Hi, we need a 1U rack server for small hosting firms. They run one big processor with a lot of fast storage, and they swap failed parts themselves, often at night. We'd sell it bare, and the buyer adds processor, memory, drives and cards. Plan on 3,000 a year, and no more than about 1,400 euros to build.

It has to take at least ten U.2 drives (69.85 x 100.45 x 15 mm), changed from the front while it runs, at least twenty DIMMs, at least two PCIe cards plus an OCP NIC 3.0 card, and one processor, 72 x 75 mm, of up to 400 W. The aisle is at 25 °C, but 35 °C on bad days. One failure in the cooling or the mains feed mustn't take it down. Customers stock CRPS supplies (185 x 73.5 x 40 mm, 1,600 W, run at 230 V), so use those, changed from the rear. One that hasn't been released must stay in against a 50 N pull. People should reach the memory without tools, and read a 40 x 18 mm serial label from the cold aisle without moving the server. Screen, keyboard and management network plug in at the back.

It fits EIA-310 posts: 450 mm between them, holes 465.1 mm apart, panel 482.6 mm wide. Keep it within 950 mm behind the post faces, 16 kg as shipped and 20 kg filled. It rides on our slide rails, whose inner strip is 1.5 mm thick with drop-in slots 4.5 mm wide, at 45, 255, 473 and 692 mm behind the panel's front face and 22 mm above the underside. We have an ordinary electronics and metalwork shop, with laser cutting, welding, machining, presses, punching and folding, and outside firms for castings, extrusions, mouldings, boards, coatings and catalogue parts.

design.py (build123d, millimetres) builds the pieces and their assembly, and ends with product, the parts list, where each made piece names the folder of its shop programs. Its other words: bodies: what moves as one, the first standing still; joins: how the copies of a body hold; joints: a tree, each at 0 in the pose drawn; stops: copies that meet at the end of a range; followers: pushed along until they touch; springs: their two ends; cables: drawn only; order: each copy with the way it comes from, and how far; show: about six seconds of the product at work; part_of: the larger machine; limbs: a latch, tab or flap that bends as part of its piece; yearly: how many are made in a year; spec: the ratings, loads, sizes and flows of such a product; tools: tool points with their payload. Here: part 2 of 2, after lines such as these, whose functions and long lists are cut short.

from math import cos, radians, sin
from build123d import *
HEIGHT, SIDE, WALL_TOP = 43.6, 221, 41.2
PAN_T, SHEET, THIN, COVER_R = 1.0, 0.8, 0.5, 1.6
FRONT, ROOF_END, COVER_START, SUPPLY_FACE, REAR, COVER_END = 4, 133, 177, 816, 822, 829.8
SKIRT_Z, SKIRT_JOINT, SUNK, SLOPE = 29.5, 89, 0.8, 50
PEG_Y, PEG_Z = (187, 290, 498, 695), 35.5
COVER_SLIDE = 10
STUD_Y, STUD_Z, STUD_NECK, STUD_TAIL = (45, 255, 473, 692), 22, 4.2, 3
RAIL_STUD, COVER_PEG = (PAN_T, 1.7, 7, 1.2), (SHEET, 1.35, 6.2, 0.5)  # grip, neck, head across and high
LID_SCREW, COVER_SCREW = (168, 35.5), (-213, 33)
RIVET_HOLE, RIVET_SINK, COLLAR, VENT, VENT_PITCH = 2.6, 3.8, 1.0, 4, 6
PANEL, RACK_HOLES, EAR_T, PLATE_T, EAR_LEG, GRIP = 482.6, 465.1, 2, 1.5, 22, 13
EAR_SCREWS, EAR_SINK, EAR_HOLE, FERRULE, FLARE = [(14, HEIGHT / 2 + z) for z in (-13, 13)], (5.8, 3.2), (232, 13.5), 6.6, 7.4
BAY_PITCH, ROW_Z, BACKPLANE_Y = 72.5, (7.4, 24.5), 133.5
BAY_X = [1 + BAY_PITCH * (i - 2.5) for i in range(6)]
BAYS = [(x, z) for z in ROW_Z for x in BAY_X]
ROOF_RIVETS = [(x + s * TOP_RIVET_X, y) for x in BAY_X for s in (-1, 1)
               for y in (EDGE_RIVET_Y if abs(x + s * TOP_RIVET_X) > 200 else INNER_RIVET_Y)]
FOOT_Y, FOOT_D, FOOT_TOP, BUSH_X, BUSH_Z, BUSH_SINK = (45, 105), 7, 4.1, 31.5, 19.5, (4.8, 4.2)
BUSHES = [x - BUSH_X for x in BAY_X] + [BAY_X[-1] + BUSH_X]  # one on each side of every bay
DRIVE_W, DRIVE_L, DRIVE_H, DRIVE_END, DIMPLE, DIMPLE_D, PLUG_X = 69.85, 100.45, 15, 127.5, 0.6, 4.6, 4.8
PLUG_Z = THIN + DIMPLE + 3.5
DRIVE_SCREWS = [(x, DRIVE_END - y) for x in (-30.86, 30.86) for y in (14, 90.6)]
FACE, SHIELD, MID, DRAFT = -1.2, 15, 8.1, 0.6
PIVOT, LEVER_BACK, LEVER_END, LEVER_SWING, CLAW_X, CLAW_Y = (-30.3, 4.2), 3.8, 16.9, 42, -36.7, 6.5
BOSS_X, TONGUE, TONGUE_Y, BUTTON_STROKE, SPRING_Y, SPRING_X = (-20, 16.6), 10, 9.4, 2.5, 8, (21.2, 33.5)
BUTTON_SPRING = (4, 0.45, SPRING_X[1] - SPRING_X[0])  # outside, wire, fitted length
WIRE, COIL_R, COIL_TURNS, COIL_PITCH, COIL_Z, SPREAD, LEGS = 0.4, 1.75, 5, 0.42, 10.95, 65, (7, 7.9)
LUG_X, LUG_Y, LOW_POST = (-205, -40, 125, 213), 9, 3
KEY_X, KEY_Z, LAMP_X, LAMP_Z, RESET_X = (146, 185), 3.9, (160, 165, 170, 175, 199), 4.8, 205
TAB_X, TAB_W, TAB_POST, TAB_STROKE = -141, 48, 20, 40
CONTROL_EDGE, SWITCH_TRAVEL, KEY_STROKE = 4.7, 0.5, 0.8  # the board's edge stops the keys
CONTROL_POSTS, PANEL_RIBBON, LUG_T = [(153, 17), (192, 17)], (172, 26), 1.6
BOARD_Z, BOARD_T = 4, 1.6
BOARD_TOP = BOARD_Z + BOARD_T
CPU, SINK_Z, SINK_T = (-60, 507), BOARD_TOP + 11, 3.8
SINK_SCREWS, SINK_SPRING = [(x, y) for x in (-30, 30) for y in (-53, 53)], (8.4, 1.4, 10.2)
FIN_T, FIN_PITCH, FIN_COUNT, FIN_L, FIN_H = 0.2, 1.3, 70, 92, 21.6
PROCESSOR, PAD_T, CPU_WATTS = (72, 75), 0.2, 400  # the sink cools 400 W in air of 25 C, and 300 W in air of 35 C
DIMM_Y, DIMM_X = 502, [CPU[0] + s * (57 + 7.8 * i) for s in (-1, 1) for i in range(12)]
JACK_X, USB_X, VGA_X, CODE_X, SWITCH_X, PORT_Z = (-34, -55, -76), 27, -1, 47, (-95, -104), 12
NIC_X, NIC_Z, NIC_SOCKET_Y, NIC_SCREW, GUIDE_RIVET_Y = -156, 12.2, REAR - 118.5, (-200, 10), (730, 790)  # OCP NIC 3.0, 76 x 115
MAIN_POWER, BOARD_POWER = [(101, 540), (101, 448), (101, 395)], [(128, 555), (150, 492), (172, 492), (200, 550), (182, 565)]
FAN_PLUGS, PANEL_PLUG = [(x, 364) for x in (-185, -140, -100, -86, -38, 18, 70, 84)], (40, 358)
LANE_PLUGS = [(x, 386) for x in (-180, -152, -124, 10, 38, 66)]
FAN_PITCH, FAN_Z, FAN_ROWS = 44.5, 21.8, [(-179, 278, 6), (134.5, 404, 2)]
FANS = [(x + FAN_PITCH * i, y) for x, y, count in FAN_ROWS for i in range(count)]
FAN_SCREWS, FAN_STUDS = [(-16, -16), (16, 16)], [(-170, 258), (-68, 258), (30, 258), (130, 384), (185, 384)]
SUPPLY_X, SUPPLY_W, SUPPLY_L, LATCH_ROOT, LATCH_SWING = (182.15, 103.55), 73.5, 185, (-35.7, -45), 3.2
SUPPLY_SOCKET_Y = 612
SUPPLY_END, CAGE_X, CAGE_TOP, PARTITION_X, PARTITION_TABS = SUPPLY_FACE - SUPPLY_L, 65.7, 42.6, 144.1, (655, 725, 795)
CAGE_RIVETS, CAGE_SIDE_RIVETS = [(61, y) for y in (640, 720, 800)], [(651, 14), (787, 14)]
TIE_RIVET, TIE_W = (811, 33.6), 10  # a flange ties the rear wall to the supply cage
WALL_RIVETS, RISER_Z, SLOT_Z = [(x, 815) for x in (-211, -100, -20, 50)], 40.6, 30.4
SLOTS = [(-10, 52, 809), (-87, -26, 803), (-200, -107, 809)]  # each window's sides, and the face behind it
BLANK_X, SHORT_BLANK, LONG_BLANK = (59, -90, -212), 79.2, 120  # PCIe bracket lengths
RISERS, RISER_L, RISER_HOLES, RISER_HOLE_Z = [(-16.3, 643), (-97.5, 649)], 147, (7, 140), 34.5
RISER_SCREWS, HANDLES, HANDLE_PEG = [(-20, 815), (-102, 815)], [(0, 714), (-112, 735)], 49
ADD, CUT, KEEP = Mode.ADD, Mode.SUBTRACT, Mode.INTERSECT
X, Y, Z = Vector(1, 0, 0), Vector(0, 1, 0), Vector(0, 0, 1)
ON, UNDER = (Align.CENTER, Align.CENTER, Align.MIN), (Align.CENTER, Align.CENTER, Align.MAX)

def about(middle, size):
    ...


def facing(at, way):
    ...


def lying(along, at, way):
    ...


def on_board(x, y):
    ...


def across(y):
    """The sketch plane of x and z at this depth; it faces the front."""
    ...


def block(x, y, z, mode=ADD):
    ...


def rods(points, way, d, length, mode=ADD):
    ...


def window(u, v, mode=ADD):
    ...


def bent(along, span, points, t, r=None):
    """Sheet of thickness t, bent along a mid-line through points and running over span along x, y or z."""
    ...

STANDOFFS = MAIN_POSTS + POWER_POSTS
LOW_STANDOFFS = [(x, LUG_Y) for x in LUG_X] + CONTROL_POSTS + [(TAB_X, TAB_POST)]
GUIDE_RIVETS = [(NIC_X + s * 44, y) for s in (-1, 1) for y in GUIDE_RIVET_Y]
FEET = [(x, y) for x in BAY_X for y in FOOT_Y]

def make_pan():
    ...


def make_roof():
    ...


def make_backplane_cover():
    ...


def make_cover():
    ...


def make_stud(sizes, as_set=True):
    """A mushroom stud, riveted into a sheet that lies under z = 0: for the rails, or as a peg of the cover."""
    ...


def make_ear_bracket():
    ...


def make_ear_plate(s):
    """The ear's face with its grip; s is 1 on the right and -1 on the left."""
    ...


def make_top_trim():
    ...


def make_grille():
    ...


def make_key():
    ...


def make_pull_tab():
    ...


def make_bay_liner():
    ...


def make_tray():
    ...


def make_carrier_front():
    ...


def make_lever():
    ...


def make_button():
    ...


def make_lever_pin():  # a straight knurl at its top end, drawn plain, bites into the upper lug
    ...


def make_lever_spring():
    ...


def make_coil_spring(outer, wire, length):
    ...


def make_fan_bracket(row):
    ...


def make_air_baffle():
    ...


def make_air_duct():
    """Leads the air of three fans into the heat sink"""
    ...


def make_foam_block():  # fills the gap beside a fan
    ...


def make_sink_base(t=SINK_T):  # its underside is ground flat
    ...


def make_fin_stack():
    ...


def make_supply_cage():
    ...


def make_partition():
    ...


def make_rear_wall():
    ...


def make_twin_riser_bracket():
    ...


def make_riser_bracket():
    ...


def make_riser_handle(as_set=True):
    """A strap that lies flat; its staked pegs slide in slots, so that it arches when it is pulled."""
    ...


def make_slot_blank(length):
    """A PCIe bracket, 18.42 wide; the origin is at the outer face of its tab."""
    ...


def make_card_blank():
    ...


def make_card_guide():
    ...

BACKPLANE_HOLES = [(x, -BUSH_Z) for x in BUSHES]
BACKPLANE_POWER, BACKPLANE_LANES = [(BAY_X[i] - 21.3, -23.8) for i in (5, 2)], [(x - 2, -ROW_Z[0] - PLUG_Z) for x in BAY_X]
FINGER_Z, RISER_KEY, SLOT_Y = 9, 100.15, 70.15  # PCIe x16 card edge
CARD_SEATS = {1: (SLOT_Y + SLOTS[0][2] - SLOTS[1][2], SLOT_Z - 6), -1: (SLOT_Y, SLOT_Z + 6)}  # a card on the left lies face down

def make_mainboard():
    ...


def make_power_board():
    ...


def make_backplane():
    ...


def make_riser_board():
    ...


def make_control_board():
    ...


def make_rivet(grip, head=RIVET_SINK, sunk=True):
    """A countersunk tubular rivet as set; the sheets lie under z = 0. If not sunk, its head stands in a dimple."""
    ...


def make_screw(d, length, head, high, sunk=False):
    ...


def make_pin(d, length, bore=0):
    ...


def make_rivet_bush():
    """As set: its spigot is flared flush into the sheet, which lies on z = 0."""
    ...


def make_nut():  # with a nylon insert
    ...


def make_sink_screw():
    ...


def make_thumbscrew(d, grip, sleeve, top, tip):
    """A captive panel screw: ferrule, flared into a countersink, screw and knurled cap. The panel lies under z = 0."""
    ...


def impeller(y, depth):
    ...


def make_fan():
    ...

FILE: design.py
def make_supply():
    """Case, fan, inlet, handle, latch, its tab and the board's edge; the origin is under the middle of the rear face."""
    x = SUPPLY_W / 2
    with BuildPart() as case:
        block((-x, x), (-SUPPLY_L, 0), (0, 40))
        block((-x, -31.2), (LATCH_ROOT[1], 0), (3.5, 24.5), CUT)
        block(about(LATCH_ROOT[0], 0.6), (-48, 0), (9.5, 20.5), CUT)
        block((-28.5, -4.5), (-20, 0), (3, 35), CUT)
        rods([(16.5, 0, 20)], -Y, 37, 28, CUT)
        rods([(16.5, 0, 20)], -Y, 21, 1)
        with Locations(*[Pos(16.5, -0.5, 20) * Rot(0, a, 0) for a in (30, 120)]):
            Box(38, 1, 2)
        rods([(0.5, 0, 4), (32.5, 0, 4), (-32.5, 0, 32)], Y, 5.4, 1.2)
    with BuildPart() as edge:
        block((-32, 32), (-SUPPLY_L - 11.5, -SUPPLY_L), about(8.5, 1.57))
    with BuildPart() as fan:
        impeller(-28, 27)
    with BuildPart() as inlet:  # C14
        block((-28.5, -4.5), (-20, 2), (3, 35))
        with BuildSketch(across(2)) as recess:
            window(about(-16.5, 16.3), about(19, 24.25))
            chamfer(recess.vertices().group_by(Axis.X)[0], 4)
        extrude(amount=18, mode=CUT)
        for px, pz, tip in ((-14.5, 12, -4), (-14.5, 26, -4), (-18.5, 19, -1)):
            block(about(px, 4), (-16, tip), about(pz, 2))
    with BuildPart() as handle:
        block((-3, 36), (0, 8), (26, 39.5))
        block((0, 33), (0, 8), (26, 34), CUT)
        fillet(handle.edges().filter_by(Axis.Y).group_by(Axis.Z)[-1], 3)
    with BuildPart() as latch:
        x = LATCH_ROOT[0]
        bent("z", (9.5, 20.5), [(x, -48), (x, -14), (x - 2.3, -9), (x - 2.3, -6.3), (x + 0.5, -6.3), (x + 0.5, 10)], 0.6, 0.3)
    with BuildPart() as tab:
        with BuildSketch(Plane.YZ.offset(-36.3)) as paddle:
            window((0, 18), (4, 24))
            fillet(paddle.vertices().group_by(Axis.X)[-1], 3)
        extrude(amount=2.6)
        add(latch.part, mode=CUT)
    return case.part, Pos(16.5, 0, 20) * fan.part, inlet.part, handle.part, latch.part, tab.part, edge.part

def make_socket(length, width, high, slot, gap, deep, key=None):
    """An upright card-edge socket with a funnel, standing on z = 0, its slot along x."""
    with BuildPart() as socket:
        Box(length, width, high, align=ON)
        block(about(0, slot), about(0, gap), (high - deep, high), CUT)
        with BuildSketch(Plane.XY.offset(high)):
            Rectangle(slot + 2.2, gap + 2.2)
        extrude(amount=-1.1, taper=45, mode=CUT)
        if key:
            block(about(key, 1.7), about(0, gap), (0, high - 2))
    return socket.part


def make_memory_socket():  # DDR5 DIMM, 133.35 long
    with BuildPart() as socket:
        Box(6.4, 146, 5.6, align=ON)
        for s in (-1, 1):
            block(about(0, 5), (s * 64.5, s * 73), (0, 13))
            block(about(0, 4), (s * 68, s * 74), (13, 17))
        block(about(0, 1.5), about(0, 133.7), (2, 17), CUT)
    return socket.part


def make_cpu_socket():
    with BuildPart() as socket:
        Box(96, 98, 8, align=ON)
        Box(84, 118, 3, align=ON)
        block(about(0, 72.4), about(0, 75.4), (5, 8), CUT)
        rods([(*p, 0) for p in SINK_SCREWS], Z, 7.6, 9)
        rods([(*p, 9) for p in SINK_SCREWS], -Z, 4, 8, CUT)
    return socket.part


def make_block(*size):
    with BuildPart() as part:
        Box(*size, align=ON)
    return part.part


def make_network_jack():  # RJ45, latch up
    with BuildPart() as jack:
        block(about(0, 16), (-21, 0), (0, 13.3))
        block(about(0, 11.9), (-8.8, 0), (2, 8.8), CUT)
        block(about(0, 6.3), (-11.2, 0), (2, 10.4), CUT)
        block(about(0, 4.06), (-11.2, 0), (10.4, 12.2), CUT)
        block(about(0, 6.3), (-11.2, -2.4), (10.4, 12.2), CUT)
    return jack.part


def make_usb_ports():  # two USB-A
    with BuildPart() as ports:
        block(about(0, 14.2), (-17, 0), (0, 14.2))
        for z in (3.1, 11.1):
            block(about(0, 12.5), (-9, 0), about(z, 5.1), CUT)
            block(about(0, 11.1), (-9, -0.5), (z + 0.2, z + 2))
    return ports.part


def make_video_port():  # DE-15
    z = PORT_Z - BOARD_TOP
    with BuildPart() as port:
        block(about(0, 30.8), (-13, 0), (0, 12.5))
        with BuildSketch(across(0)) as shell:
            Polygon((-7.2, z - 4), (7.2, z - 4), (8.6, z + 4), (-8.6, z + 4), align=None)
            fillet(shell.vertices(), 2)
            with Locations((-12.5, z), (12.5, z)):
                RegularPolygon(2.7, 6)
        extrude(amount=-6)
        rods([(x, 6, z) for x in (-12.5, 12.5)], -Y, 2.8, 5, CUT)
        rods([(2.29 * (i - 2 + (j == 0) / 2 - 0.25), 6, z + 1.98 * j) for i in range(5) for j in (-1, 0, 1)], -Y, 1, 5, CUT)
    return port.part


def make_code_display():
    with BuildPart() as display:
        block(about(0, 10.6), (-8, 0), (1.1, 9.7))
        block(about(0, 10.6), (-8, -1.5), (0, 2))
    return display.part


def make_rear_switch():
    with BuildPart() as switch:
        block(about(0, 7.4), (-7, 0), (0, 9))
        rods([(0, 0, PORT_Z - 1 - BOARD_TOP)], Y, 5, 2.5)
    return switch.part


def make_key_switch():
    with BuildPart() as switch:
        block(about(0, 4.6), (5, 8.6), (0, 1.8))
        block(about(0, 2.5), (5, CONTROL_EDGE + 1.6), (0.25, 1.55), CUT)
    return switch.part


def make_light_pipe():  # its collar is trapped between the grille and the control board
    with BuildPart() as pipe:
        rods([(0, 0, 0)], Y, 1.68, 3)
        rods([(0, 3, 0)], Y, 2.2, CONTROL_EDGE - 3.3)
    return pipe.part


def make_drive():
    with BuildPart() as drive:
        block(about(0, DRIVE_W), (DRIVE_END - DRIVE_L, DRIVE_END), (0, DRIVE_H))
        block(about(PLUG_X, 47), (DRIVE_END - 5.5, DRIVE_END), (0, 6.6), CUT)
        block(about(PLUG_X, 40.4), (DRIVE_END - 5.5, DRIVE_END - 0.3), about(3.5, 1.2))
        rods([(*p, 0) for p in DRIVE_SCREWS], Z, 3, 4, CUT)
        for s in (-1, 1):
            rods([(s * DRIVE_W / 2, y, 3) for _, y in DRIVE_SCREWS[:2]], X * -s, 3, 2, CUT)
    return drive.part


SHOWN = 9  # the bay that holds a drive
CARRIERS = [Pos(x, 0, z) for x, z in BAYS]
SUPPLIES = [Pos(x, SUPPLY_FACE, PAN_T) for x in SUPPLY_X]
EAR_FERRULES = [facing((s * RACK_HOLES / 2, 0, HEIGHT / 2), -Y) for s in (1, -1)]
COVER_FERRULE = facing((COVER_SCREW[0], COVER_END, COVER_SCREW[1]), Y)
CARD_SLOTS = [(0, 1), (0, -1), (1, -1)]  # the riser, and the side; the second riser's right socket is left off

if __name__ == "__main__":
    stud, peg, liner, tray, front, lever, button = (make_stud(RAIL_STUD), make_stud(COVER_PEG), make_bay_liner(), make_tray(),
                                                    make_carrier_front(), make_lever(), make_button())
    lever_pin, lever_spring, button_spring = make_lever_pin(), make_lever_spring(), make_coil_spring(*BUTTON_SPRING)
    ear, key, foam, guide, handle = make_ear_bracket(), make_key(), make_foam_block(), make_card_guide(), make_riser_handle()
    riser, blank, fan, jack, memory = make_riser_board(), make_slot_blank(SHORT_BLANK), make_fan(), make_network_jack(), make_memory_socket()
    ear_screw, cover_screw, supply = make_thumbscrew(5, PLATE_T + EAR_T, 11, 22, -3), make_thumbscrew(3, SHEET, 9.5, 12.5, -4.8), make_supply()
    screw, wafer, tapping = make_screw(3, 5, 5.6, 2.4), make_screw(3, 4, 4.5, 0.6), make_screw(2.2, 6.5, 4.2, 1.8)
    roof_rivet, bush = make_rivet(SHEET + THIN, 5.2, False), make_rivet_bush()
    cage_rivet, wall_rivet, drive_socket = make_rivet(PAN_T + SHEET), make_rivet(2 * PAN_T), make_socket(45, 4.8, 11, 40.8, 1.4, 5.5)
    card_socket = make_socket(89, 7.5, 11, 84.7, 1.8, 7.7, RISER_KEY - SLOT_Y)
    assembly = Compound(children=[
        Location() * make_pan(),  # Pan-1
        *[facing((s * SIDE, y, STUD_Z), X * s) * stud for s in (1, -1) for y in STUD_Y],  # Rail stud
        *[Pos(p) * make_pin(4.2, BOARD_Z, 3) for p in STANDOFFS],  # Standoff
        *[Pos(p) * make_pin(4.2, LOW_POST, 3) for p in LOW_STANDOFFS],  # Low standoff
        *[Pos(p) * make_pin(3, 8) for p in FAN_STUDS],  # Fan stud
        Pos(TAB_X, 0, PAN_T) * make_pull_tab(),  # Pull tab-1
        Pos(TAB_X, TAB_POST, LOW_POST) * make_screw(3, 3, 5.6, 2.4),  # Tab screw-1
        Pos(0, 0, LOW_POST) * make_control_board(),  # Control board-1
        *[Pos(x, 0, LOW_POST + 1) * make_key_switch() for x in KEY_X],  # Key switch
        *[Pos(x, CONTROL_EDGE - SWITCH_TRAVEL + 0.8, LOW_POST + 1.3) * make_block(2.4, 1.6, 1.2) for x in KEY_X],  # Switch plunger
        Location() * make_grille(),  # Grille-1
        *[Pos(x, 0, KEY_Z) * key for x in KEY_X],  # Key
        *[Pos(x, 0, LAMP_Z) * make_light_pipe() for x in LAMP_X],  # Light pipe
        *[Pos(x, LUG_Y, LOW_POST + LUG_T) * wafer for x in LUG_X],  # Strip screw
        *[Pos(*p, LOW_POST + 1) * wafer for p in CONTROL_POSTS],  # Strip screw
        Location() * make_roof(),  # Roof-1
        Location() * make_top_trim(),  # Top trim-1
        *[Pos(x, 0) * liner for x in BAY_X],  # Bay liner
        *[Pos(*p, HEIGHT - SUNK) * roof_rivet for p in ROOF_RIVETS],  # Roof rivet
        *[facing((*p, FOOT_TOP - PAN_T), -Z) * wafer for p in FEET],  # Foot screw
        *[Pos(0, 0, HEIGHT / 2) * Rot(0, a, 0) * ear for a in (0, 180)],  # Ear bracket
        Pos(0, 0, HEIGHT / 2) * make_ear_plate(1),  # Right ear plate-1
        Pos(0, 0, HEIGHT / 2) * make_ear_plate(-1),  # Left ear plate-1
        *[p * ear_screw[0] for p in EAR_FERRULES],  # Ear ferrule
        *[p * ear_screw[1] for p in EAR_FERRULES],  # Ear thumbscrew
        *[p * ear_screw[2] for p in EAR_FERRULES],  # Ear knob
        *[facing((s * (SIDE + EAR_T), y, z), X * s) * make_screw(3, 4, 5.8, 1.4, True) for s in (1, -1) for y, z in EAR_SCREWS],  # Ear screw
        *[facing((x, BACKPLANE_Y, BUSH_Z), -Y) * bush for x in BUSHES],  # Rivet bush
        *[facing((*p, ROW_Z[0]), -Z) * bush for p in FEET],  # Rivet bush
        Pos(0, BACKPLANE_Y, 0) * Rot(-90, 0, 0) * make_backplane(),  # Backplane-1
        *[lying(X, (x + PLUG_X, BACKPLANE_Y, z + PLUG_Z), -Y) * drive_socket for x, z in BAYS],  # Drive socket
        *[facing((x, BACKPLANE_Y + BOARD_T, -z), Y) * screw for x, z in BACKPLANE_HOLES],  # Backplane screw
        Location() * make_partition(),  # Partition-1
        Location() * make_supply_cage(),  # Supply cage-1
        *[facing((*p, 0), -Z) * cage_rivet for p in CAGE_RIVETS],  # Cage rivet
        *[facing((SIDE - PAN_T - SHEET, y, z), -X) * cage_rivet for y, z in CAGE_SIDE_RIVETS],  # Cage rivet
        facing((CAGE_X + SHEET, *TIE_RIVET), X) * cage_rivet,  # Cage rivet-6
        Location() * make_rear_wall(),  # Rear wall-1
        facing((COVER_SCREW[0], REAR - PAN_T, COVER_SCREW[1]), Y) * make_pin(4.2, 8, 3),  # Cover standoff-1
        *[Pos(NIC_X + s * 39.8, sum(GUIDE_RIVET_Y) / 2, PAN_T) * Rot(0, 0, 90 - 90 * s) * guide for s in (-1, 1)],  # Card guide
        *[facing((*p, 0), -Z) * wall_rivet for p in WALL_RIVETS + GUIDE_RIVETS],  # Wall rivet
        Pos(NIC_X, REAR, NIC_Z) * make_card_blank(),  # Card blank-1
        facing((NIC_SCREW[0], REAR + SHEET, NIC_SCREW[1]), Y) * wafer,  # Blank screw-1
        Pos(0, 0, BOARD_Z) * make_power_board(),  # Power board-1
        *[lying(X, (x, SUPPLY_SOCKET_Y, PAN_T + 8.5), Y) * make_socket(70, 7.8, 17, 64.6, 1.8, 10.5) for x in SUPPLY_X],  # Supply socket
        Pos(0, 0, BOARD_Z) * make_mainboard(),  # Mainboard-1

        on_board(*CPU) * make_cpu_socket(),  # Processor socket-1
        *[on_board(x, DIMM_Y) * memory for x in DIMM_X[0::2]],  # Black memory socket
        *[on_board(x, DIMM_Y) * memory for x in DIMM_X[1::2]],  # Blue memory socket
        *[lying(Y, (x + BOARD_T / 2, y + SLOT_Y, BOARD_TOP), Z) * card_socket for x, y in RISERS],  # Riser socket
        lying(X, (NIC_X, NIC_SOCKET_Y, BOARD_TOP + 2.75), Y) * make_socket(72, 5.5, 10, 68.6, 1.8, 7),  # Network card socket-1
        *[on_board(x, REAR) * jack for x in JACK_X],  # Network jack
        on_board(USB_X, REAR) * make_usb_ports(),  # USB ports-1
        on_board(VGA_X, REAR - PAN_T) * make_video_port(),  # Video port-1
        on_board(CODE_X, REAR) * make_code_display(),  # Code display-1
        *[on_board(x, REAR - PAN_T) * make_rear_switch() for x in SWITCH_X],  # Rear switch
        *[on_board(*p) * screw for p in STANDOFFS],  # Board screw
        Pos(*CPU, BOARD_TOP + 5) * make_block(*PROCESSOR, 6 - PAD_T),  # Processor-1
        Pos(*CPU, SINK_Z - PAD_T) * make_block(*PROCESSOR, PAD_T),  # Thermal pad-1
        Pos(*CPU, SINK_Z) * make_sink_base(),  # Sink base-1
        lying(Y, (CPU[0] - ((FIN_COUNT - 1) * FIN_PITCH + FIN_T) / 2, CPU[1] - FIN_L / 2, SINK_Z + SINK_T), X) * make_fin_stack(),  # Fin stack-1
        *[Pos(CPU) * Pos(*p, SINK_Z + SINK_T) * make_coil_spring(*SINK_SPRING) for p in SINK_SCREWS],  # Sink spring
        *[Pos(CPU) * Pos(*p, SINK_Z + SINK_T + SINK_SPRING[2]) * make_sink_screw() for p in SINK_SCREWS],  # Sink screw
        Location() * make_fan_bracket(0),  # Fan bracket-1
        Location() * make_fan_bracket(1),  # Short fan bracket-1
        *[Pos(*p, FAN_Z) * fan for p in FANS],  # Fan
        *[facing((x + u, y - SHEET, FAN_Z + v), -Y) * screw for x, y in FANS for u, v in FAN_SCREWS],  # Fan screw
        *[Pos(*p, PAN_T + SHEET) * make_nut() for p in FAN_STUDS],  # Fan nut
        *[Pos(s * 209.5, y, 21.9) * Rot(90, 90 - 90 * s, 0) * foam for s, y in ((-1, 320), (1, 422))],  # Foam block
        Location() * make_air_baffle(),  # Air baffle-1
        Location() * make_air_duct(),  # Air duct-1
        Location() * make_twin_riser_bracket(),  # Twin riser bracket-1
        Location() * make_riser_bracket(),  # Riser bracket-1
        *[Pos(*p, RISER_Z + SHEET) * handle for p in HANDLES],  # Riser handle
        *[lying(Y, (x, y, 0), X) * riser for x, y in RISERS],  # Riser board
        *[lying(Y, (RISERS[i][0] + BOARD_T * (s > 0), RISERS[i][1] + CARD_SEATS[s][0], CARD_SEATS[s][1]), X * s) * card_socket for i, s in CARD_SLOTS],  # Card socket
        *[facing((x, y + hole, RISER_HOLE_Z), -X) * screw for x, y in RISERS for hole in RISER_HOLES],  # Riser board screw
        *[Pos(BLANK_X[i], SLOTS[i][2] - SHEET, SLOT_Z) * Rot(0, 180 - 180 * i, 0) * blank for i in (0, 1)],  # Short blank
        Pos(BLANK_X[2], SLOTS[2][2] - SHEET, SLOT_Z) * make_slot_blank(LONG_BLANK),  # Long blank-1
        *[facing((x, slot[2] + 5, SLOT_Z), X * (1 if x > 0 else -1)) * wafer for x, slot in zip(BLANK_X, SLOTS)],  # Blank screw
        *[Pos(*p, RISER_Z + SHEET) * wafer for p in RISER_SCREWS],  # Riser screw
        *[p * tray for p in CARRIERS],  # Tray
        *[p * front for p in CARRIERS],  # Carrier front
        *[p * lever for p in CARRIERS],  # Lever
        *[p * Pos(*PIVOT, MID) * lever_pin for p in CARRIERS],  # Lever pin
        *[p * Pos(*PIVOT, COIL_Z) * lever_spring for p in CARRIERS],  # Lever spring
        *[p * button for p in CARRIERS],  # Button
        *[p * facing((SPRING_X[0], SPRING_Y, MID), X) * button_spring for p in CARRIERS],  # Button spring
        *[p * facing((x, SHIELD + THIN, MID), Y) * tapping for p in CARRIERS for x in BOSS_X],  # Carrier screw
        CARRIERS[SHOWN] * Pos(0, 0, THIN + DIMPLE) * make_drive(),  # Drive-1
        *[CARRIERS[SHOWN] * facing((*p, DIMPLE), -Z) * make_screw(3, 3.5, 4.5, 0.6) for p in DRIVE_SCREWS],  # Drive screw
        *[p * supply[0] for p in SUPPLIES],  # Supply
        *[p * supply[1] for p in SUPPLIES],  # Supply fan
        *[p * supply[2] for p in SUPPLIES],  # Supply inlet
        *[p * supply[3] for p in SUPPLIES],  # Supply handle
        *[p * supply[4] for p in SUPPLIES],  # Supply latch
        *[p * supply[5] for p in SUPPLIES],  # Supply tab
        *[p * supply[6] for p in SUPPLIES],  # Supply board
        Location() * make_backplane_cover(),  # Backplane cover-1
        *[facing((s * (SIDE + SHEET), *LID_SCREW), X * s) * wafer for s in (1, -1)],  # Lid screw
        Location() * make_cover(),  # Cover-1
        *[facing((s * (SIDE + 0.2), y, PEG_Z), X * -s) * peg for s in (1, -1) for y in PEG_Y],  # Cover peg
        COVER_FERRULE * cover_screw[0],  # Cover ferrule-1
        COVER_FERRULE * cover_screw[1],  # Cover thumbscrew-1
        COVER_FERRULE * cover_screw[2],  # Cover knob-1
    ])


# ---------------------------------------------------------------- product
def copies(name, last, first=1):
    return [f"{name}-{i}" for i in range(first, last + 1)]


def made(names, material, finish, **more):
    return {name: {"folder": name.lower().replace(" ", "_"), "material": material, "finish": finish, **more} for name in names.split(", ")}


def bought(names, what, material, finish, grams, **more):
    return {name: {"bought": what, "material": material, "finish": finish, "grams": grams, **more} for name in names.split(", ")}


def thread(male, d, start, end, pitch=0.5):
    return {"male": male, "d": d, "pitch": pitch, "from": list(start), "to": list(end)}


def tapped(points, way, length):
    return [thread(False, 3, p, Vector(p) + way * length) for p in points]


def put(names, way=None, travel=30, **more):
    return {"put": [names] if isinstance(names, str) else names, **({"from": list(way), "travel": travel} if way else {}), **more}


def group(name, *steps):
    return {"group": name, "steps": list(steps)}


def hold(names, other, how):
    return [[name, other, how] for name in names]


def tangent(before, here, after):
    """A cable's way at a point; it doesn't swing out where the cable turns back."""
    return Vector([(w - u) * ((v - u) * (w - v) > 0) for u, v, w in zip(before, here, after)]).normalized()


def cable(d, colour, leaves, points, arrives):
    points = [Vector(p) for p in points]
    ways = [leaves, *map(tangent, points, points[1:], points[2:]), arrives]
    return {"d": d, "finish": f"{colour} rubber", "through": [["frame", list(p), list(way)] for p, way in zip(points, ways)]}


ZINC, GALVANISED, PLASTIC, SPRING_WIRE = "zinc steel", "galvanised steel DX51D", "PC-ABS V0", "stainless steel 304"
BLACK, BLUE = "black plastic", "#0a64d2 plastic"
SUPPLY = "power supply CRPS 185, 100-240 V to 12 V, 1600 W, with fuse, fan, C14 inlet and sprung latch"
EAR_THUMB, COVER_THUMB, SWITCH = "flare-in captive panel screw M5, sprung", "flare-in captive panel screw M3, sprung", "side-push switch, 1.6 N, makes at 0.2, travel 0.5"
N = range(1, 13)

pieces = {
    **made("Pan", GALVANISED, ZINC, threads=[t for s in (-1, 1) for t in tapped([(s * SIDE, y, z) for y, z in EAR_SCREWS + [LID_SCREW]], X * -s, 2)]),
    **made("Roof, Backplane cover, Cover, Bay liner, Tray, Partition, Supply cage, Fan bracket, Short fan bracket", GALVANISED, ZINC),
    **made("Rear wall, Twin riser bracket, Riser bracket, Short blank, Long blank, Card blank", GALVANISED, ZINC),
    **made("Ear bracket, Right ear plate, Left ear plate", "steel DC01", "black paint"),
    **made("Carrier front, Lever, Grille, Pull tab, Top trim, Card guide", PLASTIC, BLACK),
    **made("Mainboard, Backplane, Power board, Riser board, Control board", "FR4", BLACK),
    **made("Button", PLASTIC, BLUE), **made("Key", "PC", "white plastic"), **made("Riser handle", PLASTIC, BLACK, set=True),
    **made("Rail stud, Cover peg", "cold-heading steel C10C", ZINC, set=True), **made("Lever pin", "cold-heading steel C10C", ZINC),
    **made("Lever spring", "stainless spring steel 301", "stainless steel", flexible=True),
    **made("Button spring", SPRING_WIRE, "stainless steel"), **made("Sink spring", "spring steel", "blackened steel"),
    **made("Sink base, Fin stack", "copper", "copper"),
    **made("Foam block", "foam", "black foam"), **made("Air baffle", "PC V0", BLACK), **made("Air duct", "PC V0", "clear"),
    "Standoff": {"bought": "STANDOFF M3x4"}, "Low standoff": {"bought": "STANDOFF M3x3"}, "Cover standoff": {"bought": "STANDOFF M3x8"},
    "Fan stud": {"bought": "STUD M3x8"}, "Fan nut": {"bought": "ISO10511 M3"},
    "Tab screw": {"bought": "ISO7045 M3x3"}, "Carrier screw": {"bought": "TAPPING 2.2x6.5"},
    **{name: {"bought": "ISO7045 M3x5"} for name in ("Board screw", "Backplane screw", "Riser board screw")},
    **bought("Fan screw", "pan-head screw M3 x 5, cross recess, with locking patch", "steel", ZINC, 0.6, threads=[thread(True, 3, (0, 0, 0), (0, 0, -5))]),
    **bought("Strip screw, Blank screw, Riser screw, Lid screw, Foot screw", "wafer-head screw M3 x 4, cross recess", "steel", ZINC, 0.3,
             threads=[thread(True, 3, (0, 0, 0), (0, 0, -4))]),
    # The drive screws come with the server, in a bag, and are fitted only with a drive
    **bought("Drive screw", "wafer-head screw M3 x 3.5, cross recess", "steel", ZINC, 0.3, prop=True, threads=[thread(True, 3, (0, 0, 0), (0, 0, -3.5))]),
    **bought("Ear screw", "countersunk screw M3 x 4, cross recess, with locking patch", "steel", "blackened steel", 0.3, threads=[thread(True, 3, (0, 0, -1.4), (0, 0, -4))]),
    **bought("Sink screw", "shoulder screw 5 x 16, M4", "steel", ZINC, 4.5, threads=[thread(True, 4, (0, 0, -16), (0, 0, -22), 0.7)]),
    **bought("Roof rivet, Cage rivet, Wall rivet", "countersunk tubular rivet 2.5, grip 1.3 to 2", "steel", ZINC, 0.1, set=True),
    **bought("Rivet bush", "miniature rivet bush M3 for sheet 0.5, serrated", "steel", ZINC, 0.4, set=True, threads=tapped([(0, 0, 0)], Z, THIN + 2.8)),
    **bought("Ear ferrule", EAR_THUMB, "steel", "stainless steel", 3, set=True), **bought("Ear thumbscrew", EAR_THUMB, "steel", "stainless steel", 4),
    **bought("Ear knob", EAR_THUMB, "ABS", BLACK, 1),
    **bought("Cover ferrule", COVER_THUMB, "steel", "stainless steel", 3, set=True), **bought("Cover knob", COVER_THUMB, "ABS", "#1e96d2 plastic", 1),
    **bought("Cover thumbscrew", COVER_THUMB, "steel", "stainless steel", 1.2, threads=[thread(True, 3, (0, 0, -0.8), (0, 0, -4.8))]),
    **bought("Fan", "fan 40 x 56 12 V 18 W 30 CFM 900 Pa, counter-rotating, M3 inserts", "PBT-GF30", BLACK, 90,
             threads=tapped([(x, 0, z) for x, z in FAN_SCREWS], Y, 7)),
    **bought("Supply", SUPPLY, "steel", ZINC, 900), **bought("Supply fan", SUPPLY, "PBT-GF30", BLACK, 40), **bought("Supply inlet", SUPPLY, "PA6 V0", BLACK, 12),
    **bought("Supply handle", SUPPLY, "PA6", "dark grey plastic", 4), **bought("Supply tab", SUPPLY, "PA6", "#2f5fc0 plastic", 1),
    **bought("Supply board", SUPPLY, "FR4", "gold", 3), **bought("Supply latch", SUPPLY, "stainless spring steel 301", "stainless steel", 3, flexible=True),
    **bought("Key switch", SWITCH, "PA6", BLACK, 0.1), **bought("Switch plunger", SWITCH, "PA6", BLACK, 0.01),
    **bought("Light pipe", "press-fit light pipe 1.6 with crush ribs", "PC", "clear", 0.02),
    **bought("Drive socket", "U.2 drive connector SFF-8639, upright", "PA6 V0", BLACK, 3),
    **bought("Supply socket", "CRPS card-edge connector, 2 x 25, 140 A", "PA6 V0", BLACK, 14),
    **bought("Riser socket, Card socket", "PCIe x16 card-edge connector", "PA6 V0", BLACK, 9),
    **bought("Network card socket", "OCP NIC 3.0 connector 4C+", "PA6 V0", BLACK, 6),
    **bought("Black memory socket", "DDR5 DIMM socket, 288 contacts", "PA6 V0", BLACK, 9),
    **bought("Blue memory socket", "DDR5 DIMM socket, 288 contacts", "PA6 V0", "#2a55b4 plastic", 9),
    **bought("Processor socket", "LGA 6096 socket with its frame", "stainless steel", "stainless steel", 320,
             threads=[thread(False, 4, (*p, 9), (*p, 1), 0.7) for p in SINK_SCREWS]),
    **bought("Network jack", "shielded RJ45 jack with magnetics", "brass", "nickel", 5), **bought("USB ports", "twin USB-A socket", "brass", "nickel", 5),
    **bought("Video port", "VGA socket DE-15", "PBT-GF30", "#1450c8 plastic", 8), **bought("Code display", "two-digit LED display", "PC", BLACK, 1),
    **bought("Rear switch", "right-angle push switch", "PA6", "light grey plastic", 1),
    **bought("Thermal pad", "phase-change thermal pad 72 x 75 x 0.2, 8 W/mK", "silicone", "grey rubber", 3),
    **bought("Processor", f"processor {CPU_WATTS} W", "copper", "nickel", 130, prop=True),
    **bought("Drive", "drive 2.5 in, 15 mm, U.2, 20 W", "aluminium", "aluminium", 150, prop=True, threads=tapped([(*p, 0) for p in DRIVE_SCREWS], Z, 4)),
}
pieces["Rear wall"]["threads"] = tapped([(*p, RISER_Z) for p in RISER_SCREWS], -Z, 2) + tapped([(NIC_SCREW[0], REAR, NIC_SCREW[1])], -Y, 2)
for name, (x, y), slots in zip(("Twin riser bracket", "Riser bracket"), RISERS, ((0, 1), (2,))):
    pieces[name]["threads"] = tapped([(x + BOARD_T, y + hole, RISER_HOLE_Z) for hole in RISER_HOLES], X, SHEET + COLLAR)
    for i, s in ((i, -1 if i == 0 else 1) for i in slots):
        pieces[name]["threads"] += tapped([(BLANK_X[i] + s * SHEET, SLOTS[i][2] + 5, SLOT_Z)], X * s, SHEET + COLLAR)

bodies = {"frame": [], "pull tab": ["Pull tab-1"], "cover": ["Cover-1", "Cover ferrule-1", *copies("Cover peg", 8)],
          "cover screw": ["Cover thumbscrew-1", "Cover knob-1"]}
joints = [
    {"name": "pull tab", "type": "slide", "on": "frame", "moves": "pull tab", "at": [TAB_X, TAB_POST, 2], "axis": [0, -1, 0], "range": [0, TAB_STROKE]},
    {"name": "cover", "type": "slide", "on": "frame", "moves": "cover", "at": [0, 500, PEG_Z], "axis": [0, 1, 0], "range": [0, COVER_SLIDE],
     "after": {"cover screw": 3240}, "lifts_off": True},  # its pegs hold it down until it has slid back
    {"name": "cover screw", "type": "screw", "on": "cover", "moves": "cover screw", "at": list(COVER_FERRULE.position), "axis": [0, 1, 0],
     "pitch": 0.5, "range": [0, 3240], "comes_out": True},  # it leaves the rear wall's standoff, but stays in its ferrule
]
stops = [{"joint": "pull tab", "at": at, "between": ["Pull tab-1", "Low standoff-7"]} for at in (0, TAB_STROKE)]
stops += [{"joint": "cover", "at": COVER_SLIDE, "between": ["Cover peg-1", "Pan-1"]}]
springs, carriers = [], []
for i, (x, z) in zip(N, BAYS):
    carrier, lever, button, pivot = f"carrier {i}", f"lever {i}", f"button {i}", Vector(x + PIVOT[0], PIVOT[1], z + COIL_Z)
    bodies |= {carrier: [f"Tray-{i}", f"Carrier front-{i}", f"Lever pin-{i}", f"Lever spring-{i}", f"Button spring-{i}",
                         *copies("Carrier screw", 2 * i, 2 * i - 1)], lever: [f"Lever-{i}"], button: [f"Button-{i}"]}
    joints += [
        {"name": carrier, "type": "slide", "on": "frame", "moves": carrier, "at": [x, 70, z], "axis": [0, -1, 0], "range": [0, 135],
         "comes_out": True, "after": {button: BUTTON_STROKE, lever: LEVER_SWING}, "holds_by": [f"Lever-{i}", f"Bay liner-{(i - 1) % 6 + 1}"]},
        {"name": lever, "type": "hinge", "on": carrier, "moves": lever, "at": list(pivot), "axis": [0, 0, -1], "range": [0, LEVER_SWING],
         "after": {button: BUTTON_STROKE}, "holds_by": [f"Button-{i}", f"Lever-{i}"]},
        {"name": button, "type": "slide", "on": carrier, "moves": button, "at": [x + 25, SPRING_Y, z + MID], "axis": [1, 0, 0], "range": [0, BUTTON_STROKE]}]
    stops += [{"joint": lever, "at": LEVER_SWING, "between": [f"Lever-{i}", f"Bay liner-{(i - 1) % 6 + 1}"]},  # pulled on, its heel pries the carrier out
              *[{"joint": button, "at": at, "between": [f"Button-{i}", f"Carrier front-{i}"]} for at in (0, BUTTON_STROKE)]]
    springs += [
        {"copy": f"Button spring-{i}", "from": [button, [x + SPRING_X[0], SPRING_Y, z + MID]], "to": [carrier, [x + SPRING_X[1], SPRING_Y, z + MID]]},
        {"copy": f"Lever spring-{i}", "from": [lever, list(pivot + (LEGS[0], -COIL_R, 0))],
         "to": [carrier, list(pivot + Vector(LEGS[1], COIL_R, COIL_TURNS * COIL_PITCH).rotate(Axis.Z, SPREAD))]}]
    carriers += [
        group(f"lever {i}", put(f"Lever-{i}"), put(f"Lever spring-{i}", Z, 6)),
        group(f"button {i}", put(f"Button-{i}"), put(f"Button spring-{i}", X, 6)),
        group(carrier, put(f"Carrier front-{i}"), put(f"@lever {i}", -Y, 15), put(f"Lever pin-{i}", Z, 17),
              put(f"@button {i}", path=[[2.3, 0, 0], [0, 20, 0]]), put(f"Tray-{i}", Y, 12), put(copies("Carrier screw", 2 * i, 2 * i - 1), Y, 8),
              *([put("Drive-1", Z, 20), put(copies("Drive screw", 4), -Z, 6)] if i == SHOWN + 1 else []))]
bodies[f"carrier {SHOWN + 1}"] += ["Drive-1", *copies("Drive screw", 4)]
for i in (1, 2):
    supply, latch = f"supply {i}", f"latch {i}"
    bodies |= {supply: [f"{name}-{i}" for name in ("Supply", "Supply board", "Supply fan", "Supply inlet", "Supply handle")], latch: [f"Supply latch-{i}", f"Supply tab-{i}"],
               f"key {i}": [f"Key-{i}"], f"switch {i}": [f"Switch plunger-{i}"], f"ear screw {i}": [f"Ear thumbscrew-{i}", f"Ear knob-{i}"]}
    joints += [
        {"name": supply, "type": "slide", "on": "frame", "moves": supply, "at": [SUPPLY_X[i - 1], 720, 21], "axis": [0, 1, 0], "range": [0, 205],
         "comes_out": True, "after": {latch: LATCH_SWING}, "holds_by": [f"Supply latch-{i}", ("Partition-1", "Supply cage-1")[i - 1]]},
        {"name": latch, "type": "hinge", "on": supply, "moves": latch, "at": list(SUPPLIES[i - 1].position + (*LATCH_ROOT, 15)), "axis": [0, 0, -1],
         "range": [0, LATCH_SWING], "flexes": f"Supply latch-{i}"},
        *[{"name": name, "type": "slide", "on": "frame", "moves": name, "at": [KEY_X[i - 1], 3, KEY_Z], "axis": [0, 1, 0], "range": [0, stroke]}
          for name, stroke in ((f"key {i}", KEY_STROKE), (f"switch {i}", SWITCH_TRAVEL))],
        {"name": f"ear screw {i}", "type": "screw", "on": "frame", "moves": f"ear screw {i}", "at": list(EAR_FERRULES[i - 1].position),
         "axis": [0, 1, 0], "pitch": 0.8, "range": [0, 3600], "hosted": True}]  # into the rack's cage nut

MAIN_PARTS = ["Processor socket-1", *copies("Black memory socket", 12), *copies("Blue memory socket", 12), *copies("Riser socket", 2),
              "Network card socket-1", *copies("Network jack", 3), "USB ports-1", "Video port-1", "Code display-1", *copies("Rear switch", 2)]
CLINCHED = [*copies("Standoff", len(STANDOFFS)), *copies("Low standoff", len(LOW_STANDOFFS)), *copies("Fan stud", len(FAN_STUDS))]

joins = [
    *hold(CLINCHED, "Pan-1", "press"), *hold(copies("Rail stud", 8), "Pan-1", "stake"), *hold(copies("Cover peg", 8), "Cover-1", "stake"),
    *[[f"Rivet bush-{i}", f"Bay liner-{min(i, 6)}", "stake"] for i in range(1, 8)],
    *[[f"Rivet bush-{i + 7}", f"Bay liner-{(i + 1) // 2}", "stake"] for i in N],
    ["Cover standoff-1", "Rear wall-1", "press"], ["Cover ferrule-1", "Cover-1", "stake"], ["Top trim-1", "Roof-1", "glue"],
    ["Right ear plate-1", "Ear bracket-1", "weld"], ["Left ear plate-1", "Ear bracket-2", "weld"],
    *[[f"Ear ferrule-{i}", f"Ear bracket-{i}", "stake"] for i in (1, 2)], *hold(copies("Light pipe", 5), "Grille-1", "press"),
    *[[f"Lever pin-{i}", f"Carrier front-{i}", "press"] for i in N],
    *hold(MAIN_PARTS, "Mainboard-1", "solder"),  # the processor socket's frame is bolted to a backplate as well
    *hold(copies("Drive socket", 12), "Backplane-1", "solder"),
    *hold(copies("Supply socket", 2), "Power board-1", "solder"), *hold(copies("Key switch", 2), "Control board-1", "solder"),
    *[[f"Card socket-{k}", f"Riser board-{i + 1}", "solder"] for k, (i, _) in enumerate(CARD_SLOTS, 1)],
    ["Riser handle-1", "Twin riser bracket-1", "stake"], ["Riser handle-2", "Riser bracket-1", "stake"],  # staked loose, to slide
    ["Thermal pad-1", "Sink base-1", "glue"], ["Thermal pad-1", "Processor-1", "rests"],  # the four springs press it on with 390 N
    ["Air duct-1", "Mainboard-1", "rests"],
    ["Cover thumbscrew-1", "Cover knob-1", "press"], *[[f"Ear thumbscrew-{i}", f"Ear knob-{i}", "press"] for i in (1, 2)],
    ["Fin stack-1", "Sink base-1", "solder"], ["Foam block-1", "Fan-1", "glue"], ["Foam block-2", "Fan-8", "glue"], ["Air baffle-1", "Pan-1", "glue"],
]

order = [
    put("Pan-1"), put(CLINCHED, -Z, 8), put(copies("Rail stud", 4), X, 5), put(copies("Rail stud", 8, 5), -X, 5),
    put("Pull tab-1", Z, 45), put("Tab screw-1", Z, 45),
    group("control", put("Control board-1"), put(copies("Key switch", 2) + copies("Switch plunger", 2), Z, 5)), put("@control", Z, 45),
    group("grille", put("Grille-1"), put(copies("Key", 2) + copies("Light pipe", 5), Y, 6)), put("@grille", Z, 45), put(copies("Strip screw", 6), Z, 45),
    group("backplane", put("Backplane-1"), put(copies("Drive socket", 12), -Y, 12)),
    *[group(f"liner {i}", put(f"Bay liner-{i}"), put(copies("Rivet bush", 2 * i + 7, 2 * i + 6), -Z, 5)) for i in range(1, 7)],
    group("cage", put("Roof-1"), *[put([f"@liner {i}" for i in range(k, 7, 2)], -Z, 40) for k in (1, 2)], put(copies("Roof rivet", 36), Z, 5), put("Top trim-1", -Y, 8),
          put(copies("Rivet bush", 7), -Y, 5), put("@backplane", Y, 20), put(copies("Backplane screw", 7), Y, 8)),
    put("@cage", Z, 45), put(copies("Foot screw", 12), -Z, 8),
    *[step for i, side, way in ((1, "Right", X), (2, "Left", -X)) for step in (
        group(f"ear {i}", put(f"Ear bracket-{i}"), put(f"{side} ear plate-1", -Y, 10), put([f"Ear {part}-{i}" for part in ("ferrule", "thumbscrew", "knob")], -Y, 10)),
        put(f"@ear {i}", way, 10), put(copies("Ear screw", 2 * i, 2 * i - 1), way, 6))],
    put("Partition-1", Z, 45), put("Supply cage-1", Z, 45), put(copies("Cage rivet", 3), -Z, 5), put(copies("Cage rivet", 5, 4), -X, 5),
    put(copies("Card guide", 2), Z, 45), group("wall", put("Rear wall-1"), put("Cover standoff-1", -Y, 10)), put("@wall", Z, 45),
    put(copies("Wall rivet", 8), -Z, 5), put("Cage rivet-6", X, 5), put("Card blank-1", Y, 10), put("Blank screw-1", Y, 6),
    group("power", put("Power board-1"), put(copies("Supply socket", 2), Z, 10)), put("@power", path=[[0, -10, 0], [0, 0, 45]]),
    group("mainboard", put("Mainboard-1"), put(MAIN_PARTS, Z, 20)), put("@mainboard", path=[[0, -9, 0], [0, 0, 2.5], [0, -16, 0], [0, 0, 45]]),
    put(copies("Board screw", len(STANDOFFS)), Z, 45), put("Processor-1", Z, 35),
    group("sink", put("Sink base-1"), put("Fin stack-1", Z, 10), put("Thermal pad-1", -Z, 5)),
    put("@sink", Z, 30), put(copies("Sink spring", 4), Z, 25), put(copies("Sink screw", 4), Z, 35),
    group("fans", put("Fan bracket-1"), put(copies("Fan", 6), Y, 10), put(copies("Fan screw", 12), -Y, 8)), put("@fans", Z, 45),
    group("supply fans", put("Short fan bracket-1"), put(copies("Fan", 8, 7), Y, 10), put(copies("Fan screw", 16, 13), -Y, 8)), put("@supply fans", Z, 45),
    put(copies("Fan nut", 5), Z, 45), put(copies("Foam block", 2), Z, 45), put("Air baffle-1", Z, 45), put("Air duct-1", Z, 45),
    group("riser board 1", put("Riser board-1"), put("Card socket-1", X, 12), put("Card socket-2", -X, 12)),
    group("riser 1", put("Twin riser bracket-1"), put("Riser handle-1", Z, 5), put("@riser board 1", -Z, 35), put(copies("Riser board screw", 2), -X, 8),
          *[put(f"Short blank-{i}", path=[[x, 0, 0], [0, 0, -25]]) for i, x in ((1, 10), (2, -10))], put("Blank screw-2", X, 6), put("Blank screw-3", -X, 6)),
    group("riser board 2", put("Riser board-2"), put("Card socket-3", -X, 12)),
    group("riser 2", put("Riser bracket-1"), put("Riser handle-2", Z, 5), put("@riser board 2", -Z, 35), put(copies("Riser board screw", 4, 3), -X, 8),
          put("Long blank-1", path=[[-10, 0, 0], [0, 0, -25]]), put("Blank screw-4", -X, 6)),
    put("@riser 2", Z, 40), put("@riser 1", Z, 40), put(copies("Riser screw", 2), Z, 6),
    *carriers, put([f"@carrier {i}" for i in N], -Y, 135),  # each goes in with its lever open, which then draws it home
    *[put([f"Supply{part}-{i}" for part in ("", " board", " fan", " inlet", " handle", " latch", " tab")], Y, 205) for i in (1, 2)],
    put("Backplane cover-1", Z, 20), put("Lid screw-1", X, 6), put("Lid screw-2", -X, 6),
    group("cover", put("Cover-1"), put(copies("Cover peg", 4), -X, 5), put(copies("Cover peg", 8, 5), X, 5),
          put([f"Cover {part}-1" for part in ("ferrule", "thumbscrew", "knob")], Y, 10)),
    put("@cover", path=[[0, COVER_SLIDE - 0.6, 0], [0, 0, 25]]),
]

PLUG_TOP, BEHIND = BOARD_TOP + 11.8, BACKPLANE_Y + BOARD_T + 9
cables = [cable(11, "orange", Z, [(*BOARD_POWER[0], PLUG_TOP), (114.5, 547.5, 33), (*MAIN_POWER[0], PLUG_TOP)], -Z),
          cable(7, "yellow", Z, [(*BOARD_POWER[1], PLUG_TOP), (125, 476, 28), (*MAIN_POWER[1], PLUG_TOP)], -Z),
          cable(7, "yellow", Z, [(*BOARD_POWER[2], PLUG_TOP), (130, 484, 37), (103, 462, 37), (101, 420, 35), (*MAIN_POWER[2], PLUG_TOP)], -Z),
          cable(3.5, "white", Y, [(*PANEL_RIBBON, 5), (164, 60, 3), (164, 138, 3), (162, 152, 7), (99, 262, 39.5), (99, 292, 39.5), (99, 325, 22), (60, 344, 14), (*PANEL_PLUG, BOARD_TOP + 1)], Y)]
for plug, z, (x, v) in zip(BOARD_POWER[3:], (5.5, 11), BACKPLANE_POWER):  # along the right wall
    wall = [(215.5, y, z) for y in (462, 430, 400, 330, 270)]
    cables += [cable(5, "black", Z, [(*plug, PLUG_TOP), (212, 515, 19 + z), *wall, (x + 30, 205, 31), (x, BEHIND, -v)], -Y)]
for i, (plug, (x, v)) in enumerate(zip(LANE_PLUGS, BACKPLANE_LANES)):  # along the left wall, or through the baffle
    gap = [(-215.7, y, 4.2 + 4 * i) for y in (340, 315, 260)] if i < 3 else [(65 + 5 * i, y, 39.5) for y in (330, 290, 260)]
    cables += [cable(3.8, "dark grey", Z, [(*plug, BOARD_TOP + 9), ((plug[0] + gap[0][0]) / 2, 376, 24 + 4 * (i % 3)), *gap,
                                           ((x + gap[0][0]) / 2, 200, 10 + 4 * (i % 3)), (x, BEHIND, -v)], -Y)]
for (x, y), plug in zip(FANS, FAN_PLUGS):
    round_fans = [(x - 18, y + 63, 26), (112, y + 63, 26), (108, y + 50, 26), (108, y, 26)] if y > plug[1] else []
    cables += [cable(3.5, "black", Y, [(x - 12, y + 56, FAN_Z + 16), *round_fans, (plug[0], plug[1] - 5, 24), (*plug, BOARD_TOP + 6)], -Z)]

product = {
    "name": "1U single-socket rack server with twelve 2.5-inch bays",
    "yearly": 3000,
    "pieces": pieces, "bodies": bodies, "joins": joins, "joints": joints, "stops": stops, "springs": springs, "cables": cables, "order": order,
    "limbs": [{"name": "tab detent", "of": "Pull tab-1", "box": [[1.4, TAB_POST + 0.5, -0.1], [4.4, TAB_POST + 13, 1.7]],
               "at": [TAB_X + 3.1, TAB_POST + 13, PAN_T + 0.8], "axis": [0, 0, 1], "range": [0, 3.5]}],
    "followers": [{"joint": "tab detent", "between": ["tab detent", "Low standoff-7"], "toward": -1},
                  *[{"joint": f"switch {i}", "between": [f"Switch plunger-{i}", f"Key-{i}"], "toward": -1} for i in (1, 2)]],
    "part_of": "19-inch rack",
    "spec": {"size": [PANEL, None, HEIGHT], "grams": 14200, "volts": 230, "watts": 1000, "air": {"in": [0, -1, 0], "watts": 1000, "rise": 20},
             "mates": [["Ear bracket-1", "rack 19 1U"], ["Tray-1", "drive 2.5 bay"], ["Supply cage-1", "CRPS bay"], ["Supply-1", "CRPS"],
                       ["Supply inlet-1", "C14"], ["Fan bracket-1", "fan 40 seat"], ["Network jack-1", "RJ45 jack"],
                       ["Long blank-1", "PCIe bracket"], ["Card guide-1", "OCP NIC bay"]],
             "swap": {"pull": [0, -1, 0], "grip": "Right ear plate-1", "release": "ear screw 1", "tools": False, "undo": copies("Ear thumbscrew", 2)}},
    "show": [{"move": {"button 10": BUTTON_STROKE}, "seconds": 0.5}, {"move": {"lever 10": LEVER_SWING}, "seconds": 0.7},
             {"move": {"button 10": 0, "carrier 10": 110}, "seconds": 1.3}, {"move": {"carrier 10": 0}, "seconds": 1.2},
             {"move": {"button 10": BUTTON_STROKE}, "seconds": 0.2}, {"move": {"lever 10": 0}, "seconds": 0.6}, {"move": {"button 10": 0}, "seconds": 0.2},
             {"move": {"key 1": KEY_STROKE}, "seconds": 0.3}, {"move": {"key 1": 0}, "light": True, "seconds": 1}],
}
